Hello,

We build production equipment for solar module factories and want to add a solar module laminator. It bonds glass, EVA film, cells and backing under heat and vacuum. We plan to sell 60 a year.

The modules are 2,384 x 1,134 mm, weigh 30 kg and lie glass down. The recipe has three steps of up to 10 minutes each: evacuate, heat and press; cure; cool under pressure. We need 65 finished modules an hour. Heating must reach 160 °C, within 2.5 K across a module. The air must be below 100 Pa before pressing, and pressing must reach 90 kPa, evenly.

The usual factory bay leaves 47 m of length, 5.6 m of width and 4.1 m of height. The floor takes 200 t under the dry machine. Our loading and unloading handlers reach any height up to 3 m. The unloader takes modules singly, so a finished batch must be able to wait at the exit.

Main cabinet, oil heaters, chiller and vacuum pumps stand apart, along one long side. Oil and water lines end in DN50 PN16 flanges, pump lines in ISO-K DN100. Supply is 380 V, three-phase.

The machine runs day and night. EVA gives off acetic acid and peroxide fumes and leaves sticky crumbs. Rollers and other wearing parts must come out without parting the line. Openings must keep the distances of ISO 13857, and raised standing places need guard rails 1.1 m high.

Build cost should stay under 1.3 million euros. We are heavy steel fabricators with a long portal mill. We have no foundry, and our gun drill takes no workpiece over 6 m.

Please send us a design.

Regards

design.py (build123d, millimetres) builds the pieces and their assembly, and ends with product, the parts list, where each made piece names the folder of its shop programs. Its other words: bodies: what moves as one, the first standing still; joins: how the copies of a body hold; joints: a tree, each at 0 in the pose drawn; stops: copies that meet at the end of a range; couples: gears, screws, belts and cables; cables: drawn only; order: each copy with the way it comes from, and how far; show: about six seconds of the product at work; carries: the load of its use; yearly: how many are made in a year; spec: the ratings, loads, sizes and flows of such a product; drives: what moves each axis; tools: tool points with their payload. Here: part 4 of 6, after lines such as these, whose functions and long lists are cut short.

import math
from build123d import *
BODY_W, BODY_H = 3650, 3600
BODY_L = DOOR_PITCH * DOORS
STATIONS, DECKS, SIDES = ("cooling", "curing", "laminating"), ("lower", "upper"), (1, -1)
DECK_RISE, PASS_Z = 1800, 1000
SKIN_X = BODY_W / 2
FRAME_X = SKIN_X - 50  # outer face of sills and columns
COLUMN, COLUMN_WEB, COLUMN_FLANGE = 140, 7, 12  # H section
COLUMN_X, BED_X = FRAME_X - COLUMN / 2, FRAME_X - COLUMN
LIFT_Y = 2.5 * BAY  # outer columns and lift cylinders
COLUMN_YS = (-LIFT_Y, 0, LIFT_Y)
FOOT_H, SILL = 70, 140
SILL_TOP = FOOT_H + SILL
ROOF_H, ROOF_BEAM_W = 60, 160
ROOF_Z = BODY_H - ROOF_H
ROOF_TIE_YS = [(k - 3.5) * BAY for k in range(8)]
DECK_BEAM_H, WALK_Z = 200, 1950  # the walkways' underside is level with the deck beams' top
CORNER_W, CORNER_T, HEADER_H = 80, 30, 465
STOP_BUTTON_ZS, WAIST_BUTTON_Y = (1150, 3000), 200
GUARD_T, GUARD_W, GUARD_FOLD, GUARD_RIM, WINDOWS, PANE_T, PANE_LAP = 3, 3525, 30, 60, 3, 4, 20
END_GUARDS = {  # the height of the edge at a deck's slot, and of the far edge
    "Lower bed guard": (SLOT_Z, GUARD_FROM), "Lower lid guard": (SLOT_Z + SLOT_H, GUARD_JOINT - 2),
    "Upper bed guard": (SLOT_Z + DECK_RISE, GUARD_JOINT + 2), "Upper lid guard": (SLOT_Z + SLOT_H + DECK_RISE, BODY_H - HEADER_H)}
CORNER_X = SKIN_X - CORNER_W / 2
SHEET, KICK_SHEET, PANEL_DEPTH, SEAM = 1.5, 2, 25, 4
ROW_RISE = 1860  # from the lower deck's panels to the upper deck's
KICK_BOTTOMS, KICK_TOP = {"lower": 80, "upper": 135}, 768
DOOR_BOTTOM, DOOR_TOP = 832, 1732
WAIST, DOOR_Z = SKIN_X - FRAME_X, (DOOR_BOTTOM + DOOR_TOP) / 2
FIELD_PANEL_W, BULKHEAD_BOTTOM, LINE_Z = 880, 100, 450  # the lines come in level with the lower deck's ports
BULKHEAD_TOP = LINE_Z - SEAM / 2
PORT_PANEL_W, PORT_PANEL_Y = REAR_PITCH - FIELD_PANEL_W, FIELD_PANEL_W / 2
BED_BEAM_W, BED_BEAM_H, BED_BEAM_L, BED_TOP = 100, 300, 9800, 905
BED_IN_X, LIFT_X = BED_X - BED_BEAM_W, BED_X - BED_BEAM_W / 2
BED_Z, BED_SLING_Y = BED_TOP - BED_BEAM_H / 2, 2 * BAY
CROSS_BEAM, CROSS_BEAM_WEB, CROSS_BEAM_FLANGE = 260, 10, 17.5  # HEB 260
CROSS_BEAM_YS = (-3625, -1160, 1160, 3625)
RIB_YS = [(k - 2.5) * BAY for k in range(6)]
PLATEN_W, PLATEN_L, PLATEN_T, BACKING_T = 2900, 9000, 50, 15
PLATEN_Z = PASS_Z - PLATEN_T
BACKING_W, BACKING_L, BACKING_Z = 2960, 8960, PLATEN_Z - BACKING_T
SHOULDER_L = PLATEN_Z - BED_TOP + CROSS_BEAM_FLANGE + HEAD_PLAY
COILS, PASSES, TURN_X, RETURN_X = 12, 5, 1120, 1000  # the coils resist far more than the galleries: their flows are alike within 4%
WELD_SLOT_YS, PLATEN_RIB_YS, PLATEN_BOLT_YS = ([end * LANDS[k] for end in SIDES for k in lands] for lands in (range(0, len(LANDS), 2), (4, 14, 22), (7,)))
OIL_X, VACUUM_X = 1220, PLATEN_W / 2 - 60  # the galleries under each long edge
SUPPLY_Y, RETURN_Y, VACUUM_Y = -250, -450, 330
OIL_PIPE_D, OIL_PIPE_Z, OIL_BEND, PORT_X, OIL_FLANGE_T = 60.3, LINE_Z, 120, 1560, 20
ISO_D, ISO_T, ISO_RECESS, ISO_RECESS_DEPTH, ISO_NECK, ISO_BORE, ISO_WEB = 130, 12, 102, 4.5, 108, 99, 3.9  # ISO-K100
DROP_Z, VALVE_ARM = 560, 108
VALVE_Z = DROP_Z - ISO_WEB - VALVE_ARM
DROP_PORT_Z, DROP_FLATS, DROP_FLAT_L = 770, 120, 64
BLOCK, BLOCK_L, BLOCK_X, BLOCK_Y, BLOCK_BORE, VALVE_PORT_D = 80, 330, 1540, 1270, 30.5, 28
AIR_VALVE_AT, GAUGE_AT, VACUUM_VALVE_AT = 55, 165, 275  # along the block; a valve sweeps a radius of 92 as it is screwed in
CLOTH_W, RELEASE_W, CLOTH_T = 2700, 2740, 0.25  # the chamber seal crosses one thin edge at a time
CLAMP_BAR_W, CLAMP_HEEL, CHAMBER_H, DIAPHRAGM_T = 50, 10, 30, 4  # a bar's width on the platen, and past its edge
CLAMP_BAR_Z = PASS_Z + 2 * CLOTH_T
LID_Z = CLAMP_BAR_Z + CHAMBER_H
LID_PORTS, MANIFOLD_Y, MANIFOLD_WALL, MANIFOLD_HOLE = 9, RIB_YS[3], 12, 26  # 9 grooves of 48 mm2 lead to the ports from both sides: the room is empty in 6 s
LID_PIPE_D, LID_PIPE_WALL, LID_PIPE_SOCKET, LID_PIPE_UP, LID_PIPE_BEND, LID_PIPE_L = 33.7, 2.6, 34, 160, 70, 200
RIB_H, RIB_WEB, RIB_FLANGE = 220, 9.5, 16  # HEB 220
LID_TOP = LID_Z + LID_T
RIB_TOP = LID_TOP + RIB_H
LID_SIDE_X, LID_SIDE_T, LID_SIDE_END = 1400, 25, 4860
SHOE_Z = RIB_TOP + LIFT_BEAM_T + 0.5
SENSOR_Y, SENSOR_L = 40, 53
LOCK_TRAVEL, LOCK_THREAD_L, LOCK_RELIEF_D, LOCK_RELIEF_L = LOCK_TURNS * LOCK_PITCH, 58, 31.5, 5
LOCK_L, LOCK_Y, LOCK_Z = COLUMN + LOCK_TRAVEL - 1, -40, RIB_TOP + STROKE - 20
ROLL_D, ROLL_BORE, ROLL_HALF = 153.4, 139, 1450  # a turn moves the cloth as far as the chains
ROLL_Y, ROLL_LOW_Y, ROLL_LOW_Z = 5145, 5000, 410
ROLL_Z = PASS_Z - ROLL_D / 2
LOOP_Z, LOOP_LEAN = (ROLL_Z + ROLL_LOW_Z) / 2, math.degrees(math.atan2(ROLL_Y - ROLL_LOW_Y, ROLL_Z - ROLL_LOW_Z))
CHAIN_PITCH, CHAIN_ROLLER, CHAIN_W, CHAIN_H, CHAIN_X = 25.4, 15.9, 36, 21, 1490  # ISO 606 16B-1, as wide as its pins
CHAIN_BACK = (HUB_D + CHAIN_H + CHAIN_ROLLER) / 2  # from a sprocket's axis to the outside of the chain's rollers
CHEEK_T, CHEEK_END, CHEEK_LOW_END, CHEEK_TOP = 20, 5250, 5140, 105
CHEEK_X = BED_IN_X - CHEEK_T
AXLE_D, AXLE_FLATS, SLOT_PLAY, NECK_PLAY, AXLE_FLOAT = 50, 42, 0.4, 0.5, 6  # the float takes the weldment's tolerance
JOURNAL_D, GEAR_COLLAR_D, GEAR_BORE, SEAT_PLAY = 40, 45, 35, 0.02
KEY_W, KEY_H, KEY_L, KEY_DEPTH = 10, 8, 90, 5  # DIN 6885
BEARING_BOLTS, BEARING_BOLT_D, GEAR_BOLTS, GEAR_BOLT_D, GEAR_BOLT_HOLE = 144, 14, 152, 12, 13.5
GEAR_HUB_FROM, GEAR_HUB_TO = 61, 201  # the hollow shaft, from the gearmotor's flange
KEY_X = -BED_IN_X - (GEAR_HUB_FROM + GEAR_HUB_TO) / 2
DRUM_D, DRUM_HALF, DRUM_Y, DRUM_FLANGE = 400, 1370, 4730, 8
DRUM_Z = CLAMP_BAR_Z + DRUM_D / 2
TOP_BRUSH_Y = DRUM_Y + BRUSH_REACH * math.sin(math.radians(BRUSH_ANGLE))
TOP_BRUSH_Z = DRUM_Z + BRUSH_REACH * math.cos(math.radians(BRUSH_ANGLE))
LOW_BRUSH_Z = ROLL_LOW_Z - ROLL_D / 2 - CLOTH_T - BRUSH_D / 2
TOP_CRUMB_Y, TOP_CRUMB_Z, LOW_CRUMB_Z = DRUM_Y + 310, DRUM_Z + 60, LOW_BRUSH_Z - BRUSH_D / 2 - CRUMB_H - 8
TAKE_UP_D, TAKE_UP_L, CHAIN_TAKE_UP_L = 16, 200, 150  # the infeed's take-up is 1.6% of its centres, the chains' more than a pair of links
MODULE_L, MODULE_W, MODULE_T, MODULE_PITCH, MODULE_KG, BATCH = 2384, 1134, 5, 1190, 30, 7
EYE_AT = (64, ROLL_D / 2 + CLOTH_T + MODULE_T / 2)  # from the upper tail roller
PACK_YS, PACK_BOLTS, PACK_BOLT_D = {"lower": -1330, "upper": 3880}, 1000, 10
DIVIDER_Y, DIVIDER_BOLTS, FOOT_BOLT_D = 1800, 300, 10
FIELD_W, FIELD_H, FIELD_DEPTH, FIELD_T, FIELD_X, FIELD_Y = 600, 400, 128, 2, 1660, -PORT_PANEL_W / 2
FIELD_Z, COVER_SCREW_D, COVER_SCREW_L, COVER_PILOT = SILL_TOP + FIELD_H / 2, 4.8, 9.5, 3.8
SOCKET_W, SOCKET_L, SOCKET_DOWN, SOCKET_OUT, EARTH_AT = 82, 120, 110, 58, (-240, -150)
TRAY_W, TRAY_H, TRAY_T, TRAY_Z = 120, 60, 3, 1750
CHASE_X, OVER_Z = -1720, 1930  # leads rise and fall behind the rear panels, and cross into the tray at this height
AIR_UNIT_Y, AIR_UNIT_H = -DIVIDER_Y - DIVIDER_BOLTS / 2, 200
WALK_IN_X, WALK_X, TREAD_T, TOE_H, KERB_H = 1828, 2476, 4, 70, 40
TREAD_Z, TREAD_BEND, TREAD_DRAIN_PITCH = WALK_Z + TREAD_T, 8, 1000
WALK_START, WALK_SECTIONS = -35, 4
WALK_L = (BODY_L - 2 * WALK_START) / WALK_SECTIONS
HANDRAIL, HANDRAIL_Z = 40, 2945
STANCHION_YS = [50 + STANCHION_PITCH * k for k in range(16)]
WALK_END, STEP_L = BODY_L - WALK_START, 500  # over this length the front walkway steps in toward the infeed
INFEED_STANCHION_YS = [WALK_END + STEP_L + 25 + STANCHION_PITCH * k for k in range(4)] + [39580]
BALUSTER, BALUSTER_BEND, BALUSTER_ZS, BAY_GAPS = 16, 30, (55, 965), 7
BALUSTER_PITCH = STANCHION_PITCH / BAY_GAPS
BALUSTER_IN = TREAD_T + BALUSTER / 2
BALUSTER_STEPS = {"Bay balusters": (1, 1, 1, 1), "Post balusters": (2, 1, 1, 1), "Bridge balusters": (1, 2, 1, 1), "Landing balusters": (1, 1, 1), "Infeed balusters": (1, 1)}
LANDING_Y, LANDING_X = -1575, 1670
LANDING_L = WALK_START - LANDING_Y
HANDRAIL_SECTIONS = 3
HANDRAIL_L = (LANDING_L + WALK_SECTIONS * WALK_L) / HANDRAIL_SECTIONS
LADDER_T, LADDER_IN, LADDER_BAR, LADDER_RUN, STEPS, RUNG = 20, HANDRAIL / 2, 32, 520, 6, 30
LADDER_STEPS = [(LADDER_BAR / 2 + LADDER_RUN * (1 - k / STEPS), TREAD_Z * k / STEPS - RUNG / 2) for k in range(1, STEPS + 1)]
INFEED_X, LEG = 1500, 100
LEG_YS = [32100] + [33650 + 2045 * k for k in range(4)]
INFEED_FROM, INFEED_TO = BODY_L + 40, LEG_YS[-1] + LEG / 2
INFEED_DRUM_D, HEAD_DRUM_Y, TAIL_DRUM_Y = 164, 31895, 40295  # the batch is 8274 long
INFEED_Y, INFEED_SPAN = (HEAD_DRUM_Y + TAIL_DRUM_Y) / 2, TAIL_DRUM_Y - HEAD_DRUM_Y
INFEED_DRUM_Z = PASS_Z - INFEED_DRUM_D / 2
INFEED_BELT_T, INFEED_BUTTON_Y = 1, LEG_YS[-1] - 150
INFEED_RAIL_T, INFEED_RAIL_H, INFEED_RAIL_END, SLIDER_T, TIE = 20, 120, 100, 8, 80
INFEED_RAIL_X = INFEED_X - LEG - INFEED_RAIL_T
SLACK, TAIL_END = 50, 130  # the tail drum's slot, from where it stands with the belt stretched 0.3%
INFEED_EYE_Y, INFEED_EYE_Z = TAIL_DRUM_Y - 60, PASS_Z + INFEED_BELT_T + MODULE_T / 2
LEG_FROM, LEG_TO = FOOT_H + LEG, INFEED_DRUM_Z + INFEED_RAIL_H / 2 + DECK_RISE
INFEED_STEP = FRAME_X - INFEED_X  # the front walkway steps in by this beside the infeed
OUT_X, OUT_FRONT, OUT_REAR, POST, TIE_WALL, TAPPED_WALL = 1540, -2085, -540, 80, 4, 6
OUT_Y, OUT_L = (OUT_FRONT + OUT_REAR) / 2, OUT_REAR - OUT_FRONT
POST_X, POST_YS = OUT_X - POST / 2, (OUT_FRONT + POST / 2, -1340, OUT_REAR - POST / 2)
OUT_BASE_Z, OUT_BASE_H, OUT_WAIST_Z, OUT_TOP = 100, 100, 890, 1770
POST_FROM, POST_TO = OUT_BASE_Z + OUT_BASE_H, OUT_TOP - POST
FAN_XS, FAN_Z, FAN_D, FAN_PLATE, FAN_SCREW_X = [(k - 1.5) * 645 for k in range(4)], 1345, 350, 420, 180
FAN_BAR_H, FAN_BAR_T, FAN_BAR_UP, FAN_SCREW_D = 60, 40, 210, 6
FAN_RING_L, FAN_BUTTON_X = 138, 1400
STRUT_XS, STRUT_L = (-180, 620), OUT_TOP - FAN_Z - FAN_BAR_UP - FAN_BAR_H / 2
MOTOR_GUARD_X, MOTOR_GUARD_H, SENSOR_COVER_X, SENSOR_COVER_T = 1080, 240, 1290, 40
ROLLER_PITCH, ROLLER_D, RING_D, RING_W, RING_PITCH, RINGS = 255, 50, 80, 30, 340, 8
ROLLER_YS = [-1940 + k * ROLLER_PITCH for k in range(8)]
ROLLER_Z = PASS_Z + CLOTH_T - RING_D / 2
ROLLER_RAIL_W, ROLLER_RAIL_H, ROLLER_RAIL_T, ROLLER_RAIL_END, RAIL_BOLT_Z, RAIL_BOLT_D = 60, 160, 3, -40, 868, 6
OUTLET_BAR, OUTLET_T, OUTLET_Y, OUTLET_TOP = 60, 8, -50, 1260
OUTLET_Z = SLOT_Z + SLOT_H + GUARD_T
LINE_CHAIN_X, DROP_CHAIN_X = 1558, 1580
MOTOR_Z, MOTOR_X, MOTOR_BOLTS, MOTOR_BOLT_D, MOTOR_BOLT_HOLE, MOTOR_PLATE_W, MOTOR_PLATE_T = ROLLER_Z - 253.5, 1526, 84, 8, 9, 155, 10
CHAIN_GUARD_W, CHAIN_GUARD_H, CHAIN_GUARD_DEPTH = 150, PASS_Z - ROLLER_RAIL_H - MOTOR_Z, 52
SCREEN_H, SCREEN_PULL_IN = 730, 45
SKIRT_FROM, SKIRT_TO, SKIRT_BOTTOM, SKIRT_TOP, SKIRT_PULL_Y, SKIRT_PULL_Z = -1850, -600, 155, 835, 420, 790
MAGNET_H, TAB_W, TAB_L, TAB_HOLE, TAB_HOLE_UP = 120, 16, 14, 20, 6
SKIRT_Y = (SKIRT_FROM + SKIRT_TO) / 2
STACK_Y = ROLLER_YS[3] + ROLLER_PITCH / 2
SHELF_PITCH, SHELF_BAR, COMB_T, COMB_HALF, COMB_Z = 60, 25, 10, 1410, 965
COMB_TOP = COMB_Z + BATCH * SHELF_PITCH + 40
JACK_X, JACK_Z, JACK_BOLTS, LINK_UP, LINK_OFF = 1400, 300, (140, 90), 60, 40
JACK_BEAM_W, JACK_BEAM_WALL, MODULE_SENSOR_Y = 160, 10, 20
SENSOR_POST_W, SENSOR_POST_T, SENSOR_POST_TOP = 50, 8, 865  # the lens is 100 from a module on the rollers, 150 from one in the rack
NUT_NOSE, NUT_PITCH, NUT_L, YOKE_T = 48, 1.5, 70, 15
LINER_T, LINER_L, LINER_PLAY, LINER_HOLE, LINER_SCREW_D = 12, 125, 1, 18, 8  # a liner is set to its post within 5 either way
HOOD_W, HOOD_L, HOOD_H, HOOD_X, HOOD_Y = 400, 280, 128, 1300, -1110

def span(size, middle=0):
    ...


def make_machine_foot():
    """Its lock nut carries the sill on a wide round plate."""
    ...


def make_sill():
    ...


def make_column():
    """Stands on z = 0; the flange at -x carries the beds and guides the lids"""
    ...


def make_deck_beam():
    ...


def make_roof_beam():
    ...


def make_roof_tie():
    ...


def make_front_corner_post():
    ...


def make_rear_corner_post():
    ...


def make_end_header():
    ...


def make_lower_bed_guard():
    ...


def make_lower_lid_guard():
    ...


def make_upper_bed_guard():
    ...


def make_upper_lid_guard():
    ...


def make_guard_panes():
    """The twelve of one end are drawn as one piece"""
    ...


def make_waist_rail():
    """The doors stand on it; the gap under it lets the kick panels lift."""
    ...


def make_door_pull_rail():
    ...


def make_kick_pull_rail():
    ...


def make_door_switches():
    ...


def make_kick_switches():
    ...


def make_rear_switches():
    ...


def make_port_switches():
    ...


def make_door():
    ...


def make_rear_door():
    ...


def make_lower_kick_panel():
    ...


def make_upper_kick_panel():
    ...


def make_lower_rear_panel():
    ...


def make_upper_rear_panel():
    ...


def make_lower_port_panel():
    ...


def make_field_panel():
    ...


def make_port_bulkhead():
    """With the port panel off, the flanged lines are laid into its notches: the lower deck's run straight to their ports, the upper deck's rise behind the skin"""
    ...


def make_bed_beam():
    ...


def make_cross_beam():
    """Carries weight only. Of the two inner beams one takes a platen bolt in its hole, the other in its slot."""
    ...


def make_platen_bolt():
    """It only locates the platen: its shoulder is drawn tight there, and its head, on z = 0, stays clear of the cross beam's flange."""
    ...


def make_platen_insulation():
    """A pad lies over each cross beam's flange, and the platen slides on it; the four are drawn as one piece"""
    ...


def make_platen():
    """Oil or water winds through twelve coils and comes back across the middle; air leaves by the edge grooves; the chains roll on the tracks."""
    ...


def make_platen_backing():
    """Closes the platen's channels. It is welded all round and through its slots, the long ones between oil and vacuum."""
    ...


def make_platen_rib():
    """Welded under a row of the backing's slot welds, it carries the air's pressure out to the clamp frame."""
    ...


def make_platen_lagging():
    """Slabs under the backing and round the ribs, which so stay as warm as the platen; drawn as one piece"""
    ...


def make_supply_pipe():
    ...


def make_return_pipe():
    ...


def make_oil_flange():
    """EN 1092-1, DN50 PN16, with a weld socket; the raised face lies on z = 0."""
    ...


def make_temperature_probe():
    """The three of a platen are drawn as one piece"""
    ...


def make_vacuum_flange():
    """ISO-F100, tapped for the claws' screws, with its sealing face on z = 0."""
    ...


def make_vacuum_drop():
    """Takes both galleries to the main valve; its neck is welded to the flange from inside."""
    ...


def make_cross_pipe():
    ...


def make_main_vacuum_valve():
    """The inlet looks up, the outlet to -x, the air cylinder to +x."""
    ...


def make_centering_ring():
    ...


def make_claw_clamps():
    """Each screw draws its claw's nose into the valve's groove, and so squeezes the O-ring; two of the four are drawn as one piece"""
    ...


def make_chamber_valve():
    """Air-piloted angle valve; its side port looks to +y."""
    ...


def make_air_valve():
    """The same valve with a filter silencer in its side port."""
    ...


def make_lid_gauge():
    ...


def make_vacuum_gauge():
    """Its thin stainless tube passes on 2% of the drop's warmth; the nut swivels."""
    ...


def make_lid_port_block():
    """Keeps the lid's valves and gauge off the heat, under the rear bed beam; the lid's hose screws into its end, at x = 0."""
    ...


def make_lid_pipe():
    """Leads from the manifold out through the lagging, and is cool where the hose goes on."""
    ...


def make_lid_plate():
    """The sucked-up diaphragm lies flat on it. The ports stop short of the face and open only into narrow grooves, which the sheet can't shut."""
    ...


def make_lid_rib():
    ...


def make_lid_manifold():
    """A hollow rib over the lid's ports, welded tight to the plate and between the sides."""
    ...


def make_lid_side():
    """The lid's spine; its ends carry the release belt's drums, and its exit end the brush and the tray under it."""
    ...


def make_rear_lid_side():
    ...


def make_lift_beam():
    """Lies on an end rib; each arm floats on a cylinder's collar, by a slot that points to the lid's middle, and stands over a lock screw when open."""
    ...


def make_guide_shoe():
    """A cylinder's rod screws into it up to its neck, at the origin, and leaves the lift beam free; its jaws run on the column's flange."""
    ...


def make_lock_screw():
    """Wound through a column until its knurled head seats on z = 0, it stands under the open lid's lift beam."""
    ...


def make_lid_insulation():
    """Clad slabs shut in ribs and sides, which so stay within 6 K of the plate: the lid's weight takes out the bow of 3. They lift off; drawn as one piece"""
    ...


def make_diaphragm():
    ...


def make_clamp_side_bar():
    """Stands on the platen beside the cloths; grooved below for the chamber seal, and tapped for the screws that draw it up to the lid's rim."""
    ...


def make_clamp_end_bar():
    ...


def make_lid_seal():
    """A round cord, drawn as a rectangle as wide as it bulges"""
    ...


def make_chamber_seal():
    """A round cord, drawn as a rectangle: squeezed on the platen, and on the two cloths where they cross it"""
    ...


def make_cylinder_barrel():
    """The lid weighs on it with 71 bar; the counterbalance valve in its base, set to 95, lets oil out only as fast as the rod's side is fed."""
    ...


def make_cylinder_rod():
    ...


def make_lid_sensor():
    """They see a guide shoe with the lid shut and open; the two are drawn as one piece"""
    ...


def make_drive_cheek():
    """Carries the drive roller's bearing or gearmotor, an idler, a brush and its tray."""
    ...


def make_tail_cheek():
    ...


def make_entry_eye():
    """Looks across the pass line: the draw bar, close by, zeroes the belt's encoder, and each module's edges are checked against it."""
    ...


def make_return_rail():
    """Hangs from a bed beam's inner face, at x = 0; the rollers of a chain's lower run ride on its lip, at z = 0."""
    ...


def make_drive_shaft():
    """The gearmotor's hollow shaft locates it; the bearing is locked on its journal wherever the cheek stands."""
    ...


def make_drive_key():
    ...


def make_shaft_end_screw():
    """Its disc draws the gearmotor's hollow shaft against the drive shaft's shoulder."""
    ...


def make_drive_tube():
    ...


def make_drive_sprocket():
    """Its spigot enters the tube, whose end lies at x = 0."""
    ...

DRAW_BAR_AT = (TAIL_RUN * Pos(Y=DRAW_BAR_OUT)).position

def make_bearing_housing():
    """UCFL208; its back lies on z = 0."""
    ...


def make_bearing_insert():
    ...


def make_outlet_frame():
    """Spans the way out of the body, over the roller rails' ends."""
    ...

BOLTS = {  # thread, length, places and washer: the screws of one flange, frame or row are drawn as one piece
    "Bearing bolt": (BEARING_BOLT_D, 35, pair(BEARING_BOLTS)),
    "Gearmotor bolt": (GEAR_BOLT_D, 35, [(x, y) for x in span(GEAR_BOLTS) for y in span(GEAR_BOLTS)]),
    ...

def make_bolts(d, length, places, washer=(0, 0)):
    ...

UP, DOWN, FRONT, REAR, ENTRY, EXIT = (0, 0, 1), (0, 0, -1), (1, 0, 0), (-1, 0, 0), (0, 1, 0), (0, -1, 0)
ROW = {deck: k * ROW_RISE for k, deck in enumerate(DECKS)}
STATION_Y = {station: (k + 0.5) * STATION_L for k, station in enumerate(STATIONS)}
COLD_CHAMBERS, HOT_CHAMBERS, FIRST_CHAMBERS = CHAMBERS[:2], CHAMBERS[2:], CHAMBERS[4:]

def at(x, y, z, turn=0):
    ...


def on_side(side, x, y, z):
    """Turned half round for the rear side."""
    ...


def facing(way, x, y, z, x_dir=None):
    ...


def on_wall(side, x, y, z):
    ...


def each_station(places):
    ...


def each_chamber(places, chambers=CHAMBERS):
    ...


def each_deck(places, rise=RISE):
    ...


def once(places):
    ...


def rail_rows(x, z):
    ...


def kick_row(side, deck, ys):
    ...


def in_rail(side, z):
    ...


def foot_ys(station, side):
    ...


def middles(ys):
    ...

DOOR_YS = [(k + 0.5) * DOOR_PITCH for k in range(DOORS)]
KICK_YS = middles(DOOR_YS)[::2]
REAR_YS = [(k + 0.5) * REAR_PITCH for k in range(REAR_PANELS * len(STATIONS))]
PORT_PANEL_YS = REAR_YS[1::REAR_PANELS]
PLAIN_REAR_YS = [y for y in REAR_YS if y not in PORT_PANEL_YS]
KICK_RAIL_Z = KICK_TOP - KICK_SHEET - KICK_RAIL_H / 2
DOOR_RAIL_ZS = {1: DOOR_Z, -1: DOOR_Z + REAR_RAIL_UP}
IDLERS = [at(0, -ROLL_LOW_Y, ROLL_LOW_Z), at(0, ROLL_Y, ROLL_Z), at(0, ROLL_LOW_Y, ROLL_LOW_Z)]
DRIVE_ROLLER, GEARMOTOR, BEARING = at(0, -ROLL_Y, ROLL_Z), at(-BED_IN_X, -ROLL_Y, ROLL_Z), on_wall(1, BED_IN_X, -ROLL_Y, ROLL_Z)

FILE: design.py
CYLINDERS = [at(side * LIFT_X, end * LIFT_Y, BED_TOP, 90 + 90 * end) for side in SIDES for end in SIDES]
ISO_JOINT = at(-VACUUM_X, VACUUM_Y, DROP_Z - ISO_WEB / 2)
TOP_BRUSH, LOW_BRUSH = at(0, -TOP_BRUSH_Y, TOP_BRUSH_Z), at(0, -ROLL_LOW_Y, LOW_BRUSH_Z)
BRUSH_TRAYS = [facing(DOWN, 0, -TOP_CRUMB_Y, TOP_CRUMB_Z, FRONT), facing(DOWN, 0, -ROLL_LOW_Y, LOW_CRUMB_Z, FRONT)]
FIELD_RAIL = on_wall(-1, FIELD_X + FIELD_T + 7.5, FIELD_Y, FIELD_Z + 40)
MAIN_VALVE, CHAMBER_AIR_VALVE = at(-VACUUM_X, VACUUM_Y, VALVE_Z), facing(EXIT, -VACUUM_X, VACUUM_Y - DROP_FLATS / 2, DROP_PORT_Z, FRONT)
CHAMBER_GAUGE = facing(ENTRY, -VACUUM_X, VACUUM_Y + DROP_FLATS / 2, DROP_PORT_Z, FRONT)
PORT_BLOCK, LID_PIPE = facing(REAR, -BLOCK_X, BLOCK_Y, BED_TOP - BED_BEAM_H - BLOCK / 2, EXIT), at(-LID_SIDE_X, MANIFOLD_Y, LID_TOP + LID_PIPE_UP)
LID_VACUUM_VALVE, LID_AIR_VALVE = PORT_BLOCK * at(VACUUM_VALVE_AT, 0, BLOCK, -90), PORT_BLOCK * at(AIR_VALVE_AT, 0, BLOCK, 180)
LID_GAUGE = PORT_BLOCK * facing(EXIT, GAUGE_AT, -BLOCK / 2, BLOCK / 2)
BODY_ENDS = [facing(EXIT, 0, -CORNER_T, 0, FRONT), facing(ENTRY, 0, BODY_L + CORNER_T, 0, REAR)]
FIRST_MODULE_Y = -(BATCH - 1) / 2 * MODULE_PITCH
INFEED_WALK_X = WALK_X - INFEED_STEP
STANCHIONS = [(side, WALK_X, y) for side in SIDES for y in STANCHION_YS] + [(1, INFEED_WALK_X, y) for y in INFEED_STANCHION_YS]
EXIT_LADDERS = [(side, LANDING_X, WALK_X, LANDING_Y, -1) for side in SIDES]  # side, inner and outer x, y, way down
ENTRY_LADDERS = [(1, WALK_IN_X - INFEED_STEP, INFEED_WALK_X, WALK_END + WALK_L, 1), (-1, WALK_IN_X, WALK_X, WALK_END, 1)]
FANS = [facing(EXIT, x, OUT_FRONT - FAN_BAR_T, FAN_Z, FRONT) for x in FAN_XS]
ROLLERS = [at(0, y, ROLLER_Z) for y in ROLLER_YS]
ROLLER_MOTOR, CHAIN_GUARD = at(MOTOR_X, ROLLER_YS[0], MOTOR_Z), on_wall(1, OUT_X + CHAIN_GUARD_DEPTH, ROLLER_YS[0], MOTOR_Z)
SCREEN_Z, OUT_SKIN_X = PASS_Z + SCREEN_H / 2, OUT_X + PANEL_DEPTH


def baluster_row(kind):
    """The balusters of the whole bays, five at a time; a bar serves either way round."""
    places = []
    for x, posts in ((WALK_X - BALUSTER_IN, STANCHION_YS), (BALUSTER_IN - WALK_X, STANCHION_YS), (INFEED_WALK_X - BALUSTER_IN, INFEED_STANCHION_YS[:-1])):
        numbers = [k for k in range((len(posts) - 1) * BAY_GAPS) if k % BAY_GAPS]
        for run in (numbers[k:k + 5] for k in range(0, len(numbers), 5)):
            steps = tuple(b - a for a, b in zip(run, run[1:]))
            if BALUSTER_STEPS[kind] in (steps, steps[::-1]):
                places.append(at(x, posts[0] + BALUSTER_PITCH * (run[0] + run[-1]) / 2, WALK_Z, 0 if steps == BALUSTER_STEPS[kind] else 180))
    return once(places)


def rungs(ladders):
    return once([at(side * (inner + outer) / 2, y + way * out, z) for side, inner, outer, y, way in ladders for out, z in LADDER_STEPS[:-1]])


def corner_posts(side):
    return once([at(side * CORNER_X, BODY_L / 2 + end * (BODY_L + CORNER_T) / 2, FOOT_H, 90 + 90 * side * end) for end in (-1, 1)])


PLACES = {
    # Station frame
    "Sill": each_station([at(side * COLUMN_X, 0, FOOT_H + SILL / 2) for side in SIDES]),
    "Machine foot": {(station, side, y): at(side * COLUMN_X, STATION_Y[station] + y, FOOT_H) for station in STATIONS for side in SIDES for y in foot_ys(station, side)},

    "Column": each_station([on_side(side, COLUMN_X, y, SILL_TOP) for side in SIDES for y in COLUMN_YS]),
    "Deck beam": each_station([at(side * (SKIN_X + FRAME_X) / 2, 0, WALK_Z - DECK_BEAM_H / 2) for side in SIDES]),
    "Roof beam": each_station([at(side * (BED_X + ROOF_BEAM_W / 2), 0, ROOF_Z + ROOF_H / 2) for side in SIDES]),
    "Roof tie": each_station([at(0, y, ROOF_Z + ROOF_H / 2) for y in ROOF_TIE_YS]),
    "Front corner post": corner_posts(1),
    "Rear corner post": corner_posts(-1),
    "End header": once([facing(EXIT, 0, -CORNER_T, BODY_H - HEADER_H / 2, FRONT), facing(ENTRY, 0, BODY_L + CORNER_T, BODY_H - HEADER_H / 2, FRONT)]),
    # End guards
    **{kind: once(BODY_ENDS) for kind in END_GUARDS},
    "Guard panes": once([end * Pos(Z=GUARD_T) for end in BODY_ENDS]),
    "Guard screw": once([end * Pos(Z=GUARD_T) for end in BODY_ENDS]),
    "Outlet frame": each_deck([at(0, OUTLET_Y, OUTLET_Z)]),
    # Side panels
    "Waist rail": rail_rows(FRAME_X + WAIST / 2, DOOR_BOTTOM - WAIST / 2),
    "Door pull rail": each_station([on_side(side, FRAME_X, 0, z + rise) for side, z in DOOR_RAIL_ZS.items() for rise in ROW.values()]),
    "Kick pull rail": rail_rows(FRAME_X, KICK_RAIL_Z),
    "Door switches": each_deck([in_rail(1, DOOR_Z)], ROW),
    "Kick switches": each_deck([in_rail(1, KICK_RAIL_Z)], ROW),
    "Rear switches": each_deck([in_rail(-1, DOOR_RAIL_ZS[-1])], ROW) | {("upper", 1): in_rail(-1, KICK_RAIL_Z + ROW_RISE)},
    "Port switches": {("lower",): in_rail(-1, KICK_RAIL_Z)},
    "Door": each_deck([on_wall(1, SKIN_X, y, DOOR_Z) for y in DOOR_YS], ROW),
    "Rear door": each_deck([on_wall(-1, SKIN_X, y, DOOR_Z) for y in REAR_YS], ROW),
    "Lower kick panel": kick_row(1, "lower", KICK_YS),
    "Upper kick panel": kick_row(1, "upper", KICK_YS),
    "Lower rear panel": kick_row(-1, "lower", PLAIN_REAR_YS),
    "Upper rear panel": kick_row(-1, "upper", REAR_YS),
    "Lower port panel": each_station([on_wall(-1, SKIN_X, PORT_PANEL_Y, (KICK_TOP + BULKHEAD_TOP + SEAM) / 2)]),
    "Field panel": kick_row(-1, "lower", [y + FIELD_Y for y in PORT_PANEL_YS]),
    "Port bulkhead": each_station([on_wall(-1, SKIN_X, PORT_PANEL_Y, (BULKHEAD_TOP + BULKHEAD_BOTTOM) / 2)]),
    # Bed and platen
    "Bed beam": each_chamber([on_side(side, LIFT_X, 0, BED_Z) for side in SIDES]),
    "Cross beam": each_chamber([at(0, y, BED_TOP - CROSS_BEAM / 2) for y in CROSS_BEAM_YS]),
    "Platen insulation": each_chamber([at(0, 0, BED_TOP)]),
    "Hot platen": each_chamber([at(0, 0, PLATEN_Z)], HOT_CHAMBERS),
    "Cold platen": each_chamber([at(0, 0, PLATEN_Z)], COLD_CHAMBERS),
    "Platen bolt": each_chamber([facing(DOWN, 0, y, PLATEN_Z - SHOULDER_L) for y in PLATEN_BOLT_YS]),
    "Platen backing": each_chamber([at(0, 0, BACKING_Z)]),
    "Platen rib": each_chamber([at(0, y, BACKING_Z) for y in PLATEN_RIB_YS]),
    "Platen lagging": each_chamber([at(0, 0, BACKING_Z)], HOT_CHAMBERS),
    "Supply pipe": each_chamber([at(-OIL_X, SUPPLY_Y, BACKING_Z)]),
    "Return pipe": each_chamber([at(-RETURN_X, 0, BACKING_Z)]),
    "Oil flange": each_chamber([on_wall(-1, PORT_X, y, OIL_PIPE_Z) for y in (SUPPLY_Y, RETURN_Y)]),
    "Temperature probe": each_chamber([at(0, 0, PLATEN_Z)]),
    # Vacuum line
    "Vacuum drop": each_chamber([at(-VACUUM_X, VACUUM_Y, DROP_Z)]),
    "Vacuum flange": each_chamber([at(-VACUUM_X, VACUUM_Y, DROP_Z)]),
    "Cross pipe": each_chamber([at(VACUUM_X, VACUUM_Y, BACKING_Z)]),
    "Main vacuum valve": each_chamber([MAIN_VALVE]),
    "Centering ring": each_chamber([ISO_JOINT]),
    "Claw clamps": each_chamber([at(-VACUUM_X, VACUUM_Y, DROP_Z, turn) for turn in (0, 180)]),
    "Chamber air valve": each_chamber([CHAMBER_AIR_VALVE]),
    "Vacuum gauge": each_chamber([CHAMBER_GAUGE]),
    "Lid port block": each_chamber([PORT_BLOCK]),
    "Lid air valve": each_chamber([LID_AIR_VALVE]),
    "Lid vacuum valve": each_chamber([LID_VACUUM_VALVE]),
    "Lid gauge": each_chamber([LID_GAUGE]),
    # Lid
    "Lid plate": each_chamber([at(0, 0, LID_Z)]),
    "Lid rib": each_chamber([at(0, y, LID_TOP + RIB_H / 2) for y in RIB_YS if y != MANIFOLD_Y]),
    "Lid manifold": each_chamber([at(0, MANIFOLD_Y, LID_TOP + RIB_H / 2)]),
    "Lid pipe": each_chamber([LID_PIPE]),
    "Lid side": each_chamber([at(LID_SIDE_X + LID_SIDE_T / 2, 0, LID_TOP)]),
    "Rear lid side": each_chamber([at(-LID_SIDE_X - LID_SIDE_T / 2, 0, LID_TOP)]),
    "Lift beam": each_chamber([on_side(end, 0, end * LIFT_Y, RIB_TOP) for end in SIDES]),
    "Lid insulation": each_chamber([at(0, 0, LID_TOP)], HOT_CHAMBERS),
    "Lid seal": each_chamber([at(0, 0, LID_Z + DIAPHRAGM_T)]),
    "Diaphragm": each_chamber([at(0, 0, LID_Z)]),
    "Clamp side bar": each_chamber([on_side(side, (PLATEN_W - CLAMP_BAR_W) / 2, 0, CLAMP_BAR_Z) for side in SIDES]),
    "Clamp end bar": each_chamber([on_side(end, 0, end * (PLATEN_L - CLAMP_BAR_W) / 2, CLAMP_BAR_Z) for end in SIDES]),
    "Chamber seal": each_chamber([at(0, 0, CLAMP_BAR_Z)]),
    "Clamp screw": each_chamber([at(0, 0, LID_TOP)]),
    "Cylinder barrel": each_chamber(CYLINDERS),
    "Cylinder rod": each_chamber(CYLINDERS),
    "Guide shoe": each_chamber([on_side(side, LIFT_X, end * LIFT_Y, SHOE_Z) for side in SIDES for end in SIDES]),
    "Lock screw": each_chamber([on_wall(side, FRAME_X + LOCK_TRAVEL, end * LIFT_Y + side * LOCK_Y, LOCK_Z) for side in SIDES for end in SIDES]),
    "Lid sensor": each_chamber([on_wall(-1, BED_X + COLUMN_FLANGE, -LIFT_Y - SENSOR_Y, 0)]),
    # Belts
    "Drive cheek": each_chamber([at(side * (CHEEK_X + CHEEK_T / 2), -ROLL_Y, ROLL_Z, 180) for side in SIDES]),
    "Tail cheek": each_chamber([at(side * (CHEEK_X + CHEEK_T / 2), ROLL_Y, ROLL_Z) for side in SIDES]),
    "Entry eye": each_chamber([on_wall(-1, BED_IN_X, ROLL_Y + EYE_AT[0], ROLL_Z + EYE_AT[1])])
    | each_deck([on_wall(-1, INFEED_RAIL_X + INFEED_RAIL_T, INFEED_EYE_Y, INFEED_EYE_Z)]),
    "Return rail": each_chamber([on_side(side, BED_IN_X, 0, ROLL_LOW_Z - CHAIN_BACK) for side in SIDES]),
    "Drive shaft": each_chamber([DRIVE_ROLLER]),
    "Drive key": each_chamber([DRIVE_ROLLER * Pos(KEY_X, 0, GEAR_BORE / 2 - KEY_DEPTH)]),
    "Shaft end screw": each_chamber([GEARMOTOR * facing(REAR, -GEAR_HUB_TO, 0, 0)]),
    "Drive tube": each_chamber([DRIVE_ROLLER]),
    "Drive sprocket": each_chamber([DRIVE_ROLLER * Rot(Y=turn) * Pos(X=ROLL_HALF) for turn in (0, 180)]),
    "Bearing housing": each_chamber([BEARING]),
    "Bearing insert": each_chamber([BEARING]),
    "Bearing bolt": each_chamber([BEARING * Pos(Z=15)]),
    "Belt gearmotor": each_chamber([GEARMOTOR]),
    "Belt gearmotor hub": each_chamber([GEARMOTOR]),
    "Gearmotor bolt": each_chamber([GEARMOTOR * on_wall(-1, 1.5 * GEAR_BOLT_D, 0, 0)]),
    "Idler axle": each_chamber(IDLERS),
    "Idler roller": each_chamber(IDLERS),
    "Transport chain": each_chamber([at(CHAIN_X, 0, LOOP_Z)]),
    "Rear transport chain": each_chamber([at(-CHAIN_X, 0, LOOP_Z)]),
    "Transport belt": each_chamber([at(0, 0, LOOP_Z)]),
    "Draw bar": each_chamber([at(*(DRAW_BAR_AT + (0, 0, LOOP_Z)))]),
    "Release motor axle": each_chamber([at(0, -DRUM_Y, DRUM_Z)]),
    "Release motor drum": each_chamber([at(0, -DRUM_Y, DRUM_Z)]),
    "Release idler axle": each_chamber([at(0, DRUM_Y, DRUM_Z)]),
    "Release idler drum": each_chamber([at(0, DRUM_Y, DRUM_Z)]),
    "Release belt": each_chamber([at(0, 0, DRUM_Z)]),
    "Top brush axle": each_chamber([TOP_BRUSH], HOT_CHAMBERS),
    "Top brush": each_chamber([TOP_BRUSH], HOT_CHAMBERS),
    "Low brush axle": each_chamber([LOW_BRUSH], FIRST_CHAMBERS),
    "Low brush": each_chamber([LOW_BRUSH], FIRST_CHAMBERS),
    "Brush tray": each_chamber(BRUSH_TRAYS[:1], HOT_CHAMBERS) | each_chamber(BRUSH_TRAYS, FIRST_CHAMBERS),
    "Chain take-up": each_chamber([facing(ENTRY, 0, ROLL_LOW_Y - AXLE_FLATS / 2 + CHAIN_TAKE_UP_L, ROLL_LOW_Z, FRONT)]),
    "Belt tensioner": each_chamber([facing(ENTRY, 0, DRUM_Y, DRUM_Z, FRONT)]),
    "Take-up screw": each_deck([facing(ENTRY, 0, TAIL_DRUM_Y - SLACK - AXLE_FLATS / 2 + TAKE_UP_L, INFEED_DRUM_Z, FRONT)]),
    "Solar module": each_chamber([at(0, FIRST_MODULE_Y, PASS_Z + CLOTH_T)], COLD_CHAMBERS),
    # Hydraulics and controls
    "Power pack": {(deck,): at(COLUMN_X, STATION_Y["curing"] + y, SILL_TOP) for deck, y in PACK_YS.items()},
    "Pack bolt": once([at(COLUMN_X, STATION_Y["curing"] + y, SILL_TOP + 10, 90) for y in PACK_YS.values()]),
    "Flow divider": each_chamber([at(LIFT_X, DIVIDER_Y, BED_TOP)]),
    "Field box": each_station([facing(FRONT, -FIELD_X, FIELD_Y, FIELD_Z, ENTRY)]),
    "Field box cover": each_station([on_wall(-1, FIELD_X + FIELD_DEPTH + 2 * FIELD_T, FIELD_Y, FIELD_Z)]),
    "Cover screw": each_station([facing((0, end, 0), 8 - FIELD_X - FIELD_DEPTH, FIELD_Y + end * (FIELD_W / 2 + FIELD_T + 0.2), FIELD_Z) for end in SIDES]),
    "Cable entry": each_station([facing(UP, -FIELD_X - FIELD_DEPTH / 2, FIELD_Y, FIELD_Z + FIELD_H / 2, ENTRY)]),
    "Supply socket": each_station([facing(ENTRY, -FIELD_X - SOCKET_OUT, FIELD_Y + FIELD_W / 2, FIELD_Z - SOCKET_DOWN, FRONT)]),
    "Earth stud": each_station([on_wall(-1, FIELD_X + FIELD_T, FIELD_Y + EARTH_AT[0], FIELD_Z + EARTH_AT[1]),
                                on_wall(1, -FIELD_X - FIELD_DEPTH - FIELD_T, FIELD_Y, FIELD_Z + EARTH_AT[1])]),
    "Cable tray": each_station([at(TRAY_W / 2 - BED_X, 0, TRAY_Z)]),
    "Cord grip": once([at(CORNER_W - SKIN_X, y, OVER_Z) for y in span(BODY_L + CORNER_T, BODY_L / 2)]),
    "Air unit": {("curing",): at(-LIFT_X, STATION_Y["curing"] + AIR_UNIT_Y, BED_TOP)},
    "DIN rail": each_station([FIELD_RAIL]),
    "Breaker": each_station([FIELD_RAIL * Pos(X=-245)]),
    "Power supply": each_station([FIELD_RAIL * Pos(X=-195)]),
    "Safety relay": each_station([FIELD_RAIL * Pos(X=-155)]),
    "Bus station": each_station([FIELD_RAIL * Pos(X=-55)]),
    "Terminal row": each_station([FIELD_RAIL * Pos(X=150)]),
    "Stop button": once([facing(way, -CORNER_X, y, z, UP) for way, y in ((EXIT, -CORNER_T), (ENTRY, BODY_L + CORNER_T)) for z in STOP_BUTTON_ZS])
    | each_station([on_wall(side, SKIN_X, side * WAIST_BUTTON_Y, DOOR_BOTTOM - WAIST / 2 + rise) for side in SIDES for rise in ROW.values()])
    | each_deck([on_wall(1, INFEED_RAIL_X + INFEED_RAIL_T, INFEED_BUTTON_Y, INFEED_DRUM_Z), facing(EXIT, FAN_BUTTON_X, OUT_FRONT - FAN_BAR_T, FAN_Z - FAN_BAR_UP, FRONT)]),
    # Walkways and ladders
    "Stanchion": once([on_side(side, x, y, WALK_Z) for side, x, y in STANCHIONS]),
    "Walkway": once([on_side(side, WALK_X, WALK_START + (k + 0.5) * WALK_L, WALK_Z) for side in SIDES for k in range(WALK_SECTIONS)]),
    "Infeed walkway": once([at(INFEED_WALK_X, WALK_END + WALK_L / 2, WALK_Z)]),
    "Step guard": once([at(WALK_X - (INFEED_STEP + HANDRAIL) / 2, WALK_END + STEP_L / 2, TREAD_Z, math.degrees(math.atan2(INFEED_STEP, STEP_L)))]),
    "Bay balusters": baluster_row("Bay balusters"),
    "Post balusters": baluster_row("Post balusters"),
    "Bridge balusters": baluster_row("Bridge balusters"),
    "Handrail": once([at(side * (WALK_X - HANDRAIL / 2), LANDING_Y + (k + 0.5) * HANDRAIL_L, HANDRAIL_Z) for side in SIDES for k in range(HANDRAIL_SECTIONS)]),
    "Landing bracket": once([on_side(side, WALK_X, LANDING_Y + 50, WALK_Z) for side in SIDES]),
    "Landing": once([on_side(side, WALK_X, LANDING_Y + LANDING_L / 2, WALK_Z) for side in SIDES]),
    "Landing balusters": once([at(side * (WALK_X - BALUSTER_IN), (LANDING_Y + STANCHION_YS[0]) / 2, WALK_Z) for side in SIDES]),
    "Infeed balusters": once([*baluster_row("Infeed balusters").values(), at(INFEED_WALK_X - BALUSTER_IN, middles(INFEED_STANCHION_YS)[-1], WALK_Z)]),
    "Infeed handrail": once([at(INFEED_WALK_X - HANDRAIL / 2, WALK_END + (WALK_L + STEP_L) / 2, HANDRAIL_Z)]),
    "Ladder side": once([at(side * x, y, 0, 90 - 90 * way) for side, inner, outer, y, way in EXIT_LADDERS + ENTRY_LADDERS for x in (inner + LADDER_IN, outer - LADDER_IN)]),
    "Outfeed rung": rungs(EXIT_LADDERS),
    "Infeed rung": rungs(ENTRY_LADDERS),
    # Infeed
    "Infeed sill": once([at(side * (INFEED_X - LEG / 2), (INFEED_FROM + INFEED_TO) / 2, FOOT_H + LEG / 2) for side in SIDES]),
    "Infeed foot": once([at(side * (INFEED_X - LEG / 2), LEG_YS[0], FOOT_H) for side in SIDES]),
    "Infeed leg": once([at(side * (INFEED_X - LEG / 2), y, (LEG_FROM + LEG_TO) / 2) for side in SIDES for y in LEG_YS]),
    "Infeed tie": once([at(0, y, FOOT_H + LEG / 2) for y in LEG_YS[1:]] + [at(0, y, WALK_Z - DECK_BEAM_H / 2) for y in LEG_YS[::2]]),
    "Infeed deck beam": once([at((SKIN_X + FRAME_X) / 2 - INFEED_STEP, (INFEED_FROM + INFEED_TO) / 2, WALK_Z - DECK_BEAM_H / 2)]),
    "Infeed rail": each_deck([at(side * (INFEED_RAIL_X + INFEED_RAIL_T / 2), INFEED_Y, INFEED_DRUM_Z) for side in SIDES]),
    "Slider bearer": each_deck([at(0, y, PASS_Z - SLIDER_T - TIE / 2) for y in LEG_YS]),
    "Slider bed": each_deck([at(0, INFEED_Y, PASS_Z)]),
    "Infeed motor axle": each_deck([at(0, HEAD_DRUM_Y, INFEED_DRUM_Z)]),
    "Infeed motor drum": each_deck([at(0, HEAD_DRUM_Y, INFEED_DRUM_Z)]),
    "Infeed idler axle": each_deck([at(0, TAIL_DRUM_Y, INFEED_DRUM_Z)]),
    "Infeed idler drum": each_deck([at(0, TAIL_DRUM_Y, INFEED_DRUM_Z)]),
    "Infeed belt": each_deck([at(0, INFEED_Y, INFEED_DRUM_Z)]),
    # Outfeed
    "Outfeed sill": each_deck([at(side * POST_X, OUT_Y, OUT_BASE_Z + OUT_BASE_H / 2) for side in SIDES]),
    "Outfeed foot": once([at(side * POST_X, y, OUT_BASE_Z) for side in SIDES for y in POST_YS]),
    "Stacking foot": once([at(side * POST_X, y, OUT_BASE_Z + DECK_RISE) for side in SIDES for y in POST_YS]),
    "Outfeed post": each_deck([at(side * POST_X, POST_YS[1], POST_FROM) for side in SIDES]),
    "Outfeed switches": each_deck([on_wall(side, OUT_X, POST_YS[1], 0) for side in SIDES]),
    "Outfeed corner post": each_deck([at(side * POST_X, y, POST_FROM, turn) for side in SIDES for y, turn in zip(POST_YS[::2], (0, 180))]),
    "Outfeed head rail": each_deck([at(side * POST_X, OUT_Y, OUT_TOP - POST / 2) for side in SIDES]),
    "Outfeed tie": each_deck([at(0, POST_YS[0], OUT_BASE_Z + OUT_BASE_H / 2), at(0, POST_YS[0], OUT_WAIST_Z)]),
    "Outfeed head tie": each_deck([at(0, y, OUT_TOP - POST / 2) for y in POST_YS[::2]]),
    "Screw tie": each_deck([at(0, STACK_Y, OUT_TOP - POST / 2)]),
    "Module sensor": each_deck([at(0, STACK_Y + MODULE_SENSOR_Y, SENSOR_POST_TOP)]),
    "Sensor post": each_deck([at(0, STACK_Y + MODULE_SENSOR_Y, SENSOR_POST_TOP)]),
    "Screw bush": each_deck([at(side * JACK_X, STACK_Y, OUT_TOP) for side in SIDES]),
    "Screw hood": each_deck([at(side * HOOD_X, HOOD_Y, OUT_TOP + HOOD_H) for side in SIDES]),
    "Fan bar": each_deck([at(0, OUT_FRONT - FAN_BAR_T / 2, FAN_Z) * Rot(Y=turn) * Pos(Z=FAN_BAR_UP) for turn in (0, 180)]),
    "Fan strut": each_deck([at(x, OUT_FRONT - FAN_BAR_T / 2, OUT_TOP - STRUT_L / 2) for x in STRUT_XS]),
    "Fan housing": each_deck(FANS),
    "Fan rotor": each_deck(FANS),
    "Fan screw": each_deck([facing(EXIT, 0, OUT_FRONT - FAN_BAR_T - 3, FAN_Z, FRONT)]),
    "Chain rail": each_deck([at(OUT_X + ROLLER_RAIL_W, OUT_FRONT, PASS_Z)]),
    "Roller rail": each_deck([at(-OUT_X - ROLLER_RAIL_W, OUT_FRONT, PASS_Z)]),
    "Rail bolt": each_deck([on_wall(1, OUT_X + ROLLER_RAIL_T, OUT_Y, RAIL_BOLT_Z)]),
    "Chain guard": each_deck([CHAIN_GUARD]),
    "Chain guard rim": each_deck([CHAIN_GUARD]),
    "Axle screw": each_deck([on_wall(side, OUT_X + ROLLER_RAIL_W, STACK_Y, ROLLER_Z) for side in SIDES]),
    "Roller axle": each_deck(ROLLERS),
    "Roller tube": each_deck(ROLLERS),
    "Roller rings": each_deck(ROLLERS),
    "Line chain": each_deck([at(LINE_CHAIN_X, (ROLLER_YS[0] + ROLLER_YS[-1]) / 2, ROLLER_Z)]),
    "Motor chain": each_deck([at(DROP_CHAIN_X, ROLLER_YS[0], (ROLLER_Z + MOTOR_Z) / 2) * Rot(X=90)]),
    "Motor plate": each_deck([ROLLER_MOTOR]),
    "Roller gearmotor": each_deck([ROLLER_MOTOR]),
    "Roller gearmotor shaft": each_deck([ROLLER_MOTOR]),
    "Motor bolt": each_deck([ROLLER_MOTOR * on_wall(1, MOTOR_PLATE_T, 0, 0)]),
    "Motor guard": once([facing(EXIT, MOTOR_GUARD_X, OUT_FRONT + 5, DECK_RISE + OUT_WAIST_Z - OUT_BASE_H / 2 - MOTOR_GUARD_H / 2, FRONT)]),
    "Sensor cover": each_deck([facing(EXIT, SENSOR_COVER_X, OUT_FRONT - SENSOR_COVER_T, OUT_WAIST_Z, FRONT)]),
    "Jack beam": each_deck([at(0, STACK_Y, (JACK_Z + POST_FROM) / 2)]),
    "Jack": each_deck([at(-JACK_X, STACK_Y, JACK_Z)]),
    "Motor jack": each_deck([at(JACK_X, STACK_Y, JACK_Z)]),
    "Jack bolt": each_deck([at(0, STACK_Y, JACK_Z + 10)]),
    "Jack link shaft": each_deck([at(0, STACK_Y - LINK_OFF, JACK_Z + LINK_UP)]),
    "Jack screw": each_deck([at(side * JACK_X, STACK_Y, JACK_Z) for side in SIDES]),
    "Jack nut": each_deck([at(side * JACK_X, STACK_Y, COMB_TOP) for side in SIDES]),
    "Stacker comb": each_deck([at(0, y, COMB_Z) for y in span(2 * ROLLER_PITCH, STACK_Y)]),
    "Stacker yoke": each_deck([at(0, STACK_Y, COMB_TOP + YOKE_T / 2) * Rot(Y=turn) * Pos(X=JACK_X) for turn in (0, 180)]),
    "Fork liner": each_deck([on_side(side, POST_X, POST_YS[1], COMB_TOP + YOKE_T) for side in SIDES]),
    "Liner screw": each_deck([on_side(side, POST_X, POST_YS[1], COMB_TOP + YOKE_T + LINER_T) for side in SIDES]),
    "Outfeed screen": each_deck([on_wall(side, OUT_SKIN_X, OUT_Y, SCREEN_Z) for side in SIDES]),
    "Outfeed skirt": each_deck([on_wall(side, OUT_SKIN_X, SKIRT_Y, (SKIRT_TOP + SKIRT_BOTTOM) / 2) for side in SIDES]),
    "Screen pulls": each_deck([on_wall(side, OUT_SKIN_X, OUT_Y, SCREEN_Z) for side in SIDES]),
    "Skirt pulls": each_deck([on_wall(side, OUT_SKIN_X, SKIRT_Y, SKIRT_PULL_Z) for side in SIDES]),
    "Panel magnet": each_deck([on_wall(side, OUT_X, POST_YS[1], top - 2 * SHEET - MAGNET_H / 2) for top in (POST_TO, SKIRT_TOP) for side in SIDES]),
}


def placed(kind, piece):
    return [place * piece for place in PLACES[kind].values()]


if __name__ == "__main__":
    assembly = Compound(children=[
        *placed("Sill", make_sill()),  # Sill
        *placed("Machine foot", make_machine_foot()),  # Machine foot
        *placed("Column", make_column()),  # Column
        *placed("Deck beam", make_deck_beam()),  # Deck beam
        *placed("Roof beam", make_roof_beam()),  # Roof beam
        *placed("Roof tie", make_roof_tie()),  # Roof tie
        *placed("Front corner post", make_front_corner_post()),  # Front corner post
        *placed("Rear corner post", make_rear_corner_post()),  # Rear corner post
        *placed("End header", make_end_header()),  # End header
        *placed("Lower bed guard", make_lower_bed_guard()),  # Lower bed guard
        *placed("Lower lid guard", make_lower_lid_guard()),  # Lower lid guard
        *placed("Upper bed guard", make_upper_bed_guard()),  # Upper bed guard
        *placed("Upper lid guard", make_upper_lid_guard()),  # Upper lid guard
        *placed("Guard panes", make_guard_panes()),  # Guard panes
        *placed("Guard screw", make_bolts(*BOLTS["Guard screw"])),  # Guard screw
        *placed("Outlet frame", make_outlet_frame()),  # Outlet frame
        *placed("Waist rail", make_waist_rail()),  # Waist rail
        *placed("Door pull rail", make_door_pull_rail()),  # Door pull rail
        *placed("Kick pull rail", make_kick_pull_rail()),  # Kick pull rail
        *placed("Door switches", make_door_switches()),  # Door switches
        *placed("Kick switches", make_kick_switches()),  # Kick switches
        *placed("Rear switches", make_rear_switches()),  # Rear switches
        *placed("Port switches", make_port_switches()),  # Port switches
        *placed("Door", make_door()),  # Door
        *placed("Rear door", make_rear_door()),  # Rear door
        *placed("Lower kick panel", make_lower_kick_panel()),  # Lower kick panel
        *placed("Upper kick panel", make_upper_kick_panel()),  # Upper kick panel
        *placed("Lower rear panel", make_lower_rear_panel()),  # Lower rear panel
        *placed("Upper rear panel", make_upper_rear_panel()),  # Upper rear panel
        *placed("Lower port panel", make_lower_port_panel()),  # Lower port panel
        *placed("Field panel", make_field_panel()),  # Field panel

        *placed("Port bulkhead", make_port_bulkhead()),  # Port bulkhead
        *placed("Bed beam", make_bed_beam()),  # Bed beam
        *placed("Cross beam", make_cross_beam()),  # Cross beam
        *placed("Platen insulation", make_platen_insulation()),  # Platen insulation
        *placed("Hot platen", make_platen()),  # Hot platen
        *placed("Cold platen", make_platen()),  # Cold platen
        *placed("Platen bolt", make_platen_bolt()),  # Platen bolt
        *placed("Platen backing", make_platen_backing()),  # Platen backing
        *placed("Platen rib", make_platen_rib()),  # Platen rib
        *placed("Platen lagging", make_platen_lagging()),  # Platen lagging
        *placed("Supply pipe", make_supply_pipe()),  # Supply pipe
        *placed("Return pipe", make_return_pipe()),  # Return pipe
        *placed("Oil flange", make_oil_flange()),  # Oil flange
        *placed("Temperature probe", make_temperature_probe()),  # Temperature probe
        *placed("Vacuum drop", make_vacuum_drop()),  # Vacuum drop
        *placed("Vacuum flange", make_vacuum_flange()),  # Vacuum flange
        *placed("Cross pipe", make_cross_pipe()),  # Cross pipe
        *placed("Main vacuum valve", make_main_vacuum_valve()),  # Main vacuum valve
        *placed("Centering ring", make_centering_ring()),  # Centering ring
        *placed("Claw clamps", make_claw_clamps()),  # Claw clamps
        *placed("Chamber air valve", make_air_valve()),  # Chamber air valve
        *placed("Vacuum gauge", make_vacuum_gauge()),  # Vacuum gauge
        *placed("Lid port block", make_lid_port_block()),  # Lid port block
        *placed("Lid air valve", make_air_valve()),  # Lid air valve
        *placed("Lid vacuum valve", make_chamber_valve()),  # Lid vacuum valve
        *placed("Lid gauge", make_lid_gauge()),  # Lid gauge
        *placed("Lid plate", make_lid_plate()),  # Lid plate
        *placed("Lid rib", make_lid_rib()),  # Lid rib
        *placed("Lid manifold", make_lid_manifold()),  # Lid manifold
        *placed("Lid pipe", make_lid_pipe()),  # Lid pipe
        *placed("Lid side", make_lid_side()),  # Lid side
        *placed("Rear lid side", make_rear_lid_side()),  # Rear lid side
        *placed("Lift beam", make_lift_beam()),  # Lift beam
        *placed("Lid insulation", make_lid_insulation()),  # Lid insulation
        *placed("Lid seal", make_lid_seal()),  # Lid seal
        *placed("Diaphragm", make_diaphragm()),  # Diaphragm
        *placed("Clamp side bar", make_clamp_side_bar()),  # Clamp side bar
        *placed("Clamp end bar", make_clamp_end_bar()),  # Clamp end bar
        *placed("Chamber seal", make_chamber_seal()),  # Chamber seal
        *placed("Clamp screw", make_bolts(*BOLTS["Clamp screw"])),  # Clamp screw
        *placed("Cylinder barrel", make_cylinder_barrel()),  # Cylinder barrel
        *placed("Cylinder rod", make_cylinder_rod()),  # Cylinder rod
        *placed("Guide shoe", make_guide_shoe()),  # Guide shoe
        *placed("Lock screw", make_lock_screw()),  # Lock screw
        *placed("Lid sensor", make_lid_sensor()),  # Lid sensor
        *placed("Drive cheek", make_drive_cheek()),  # Drive cheek
        *placed("Tail cheek", make_tail_cheek()),  # Tail cheek
        *placed("Entry eye", make_entry_eye()),  # Entry eye
        *placed("Return rail", make_return_rail()),  # Return rail
        *placed("Drive shaft", make_drive_shaft()),  # Drive shaft
        *placed("Drive key", make_drive_key()),  # Drive key
        *placed("Shaft end screw", make_shaft_end_screw()),  # Shaft end screw
        *placed("Drive tube", make_drive_tube()),  # Drive tube
        *placed("Drive sprocket", make_drive_sprocket()),  # Drive sprocket
        *placed("Bearing housing", make_bearing_housing()),  # Bearing housing
        *placed("Bearing insert", make_bearing_insert()),  # Bearing insert
        *placed("Bearing bolt", make_bolts(*BOLTS["Bearing bolt"])),  # Bearing bolt
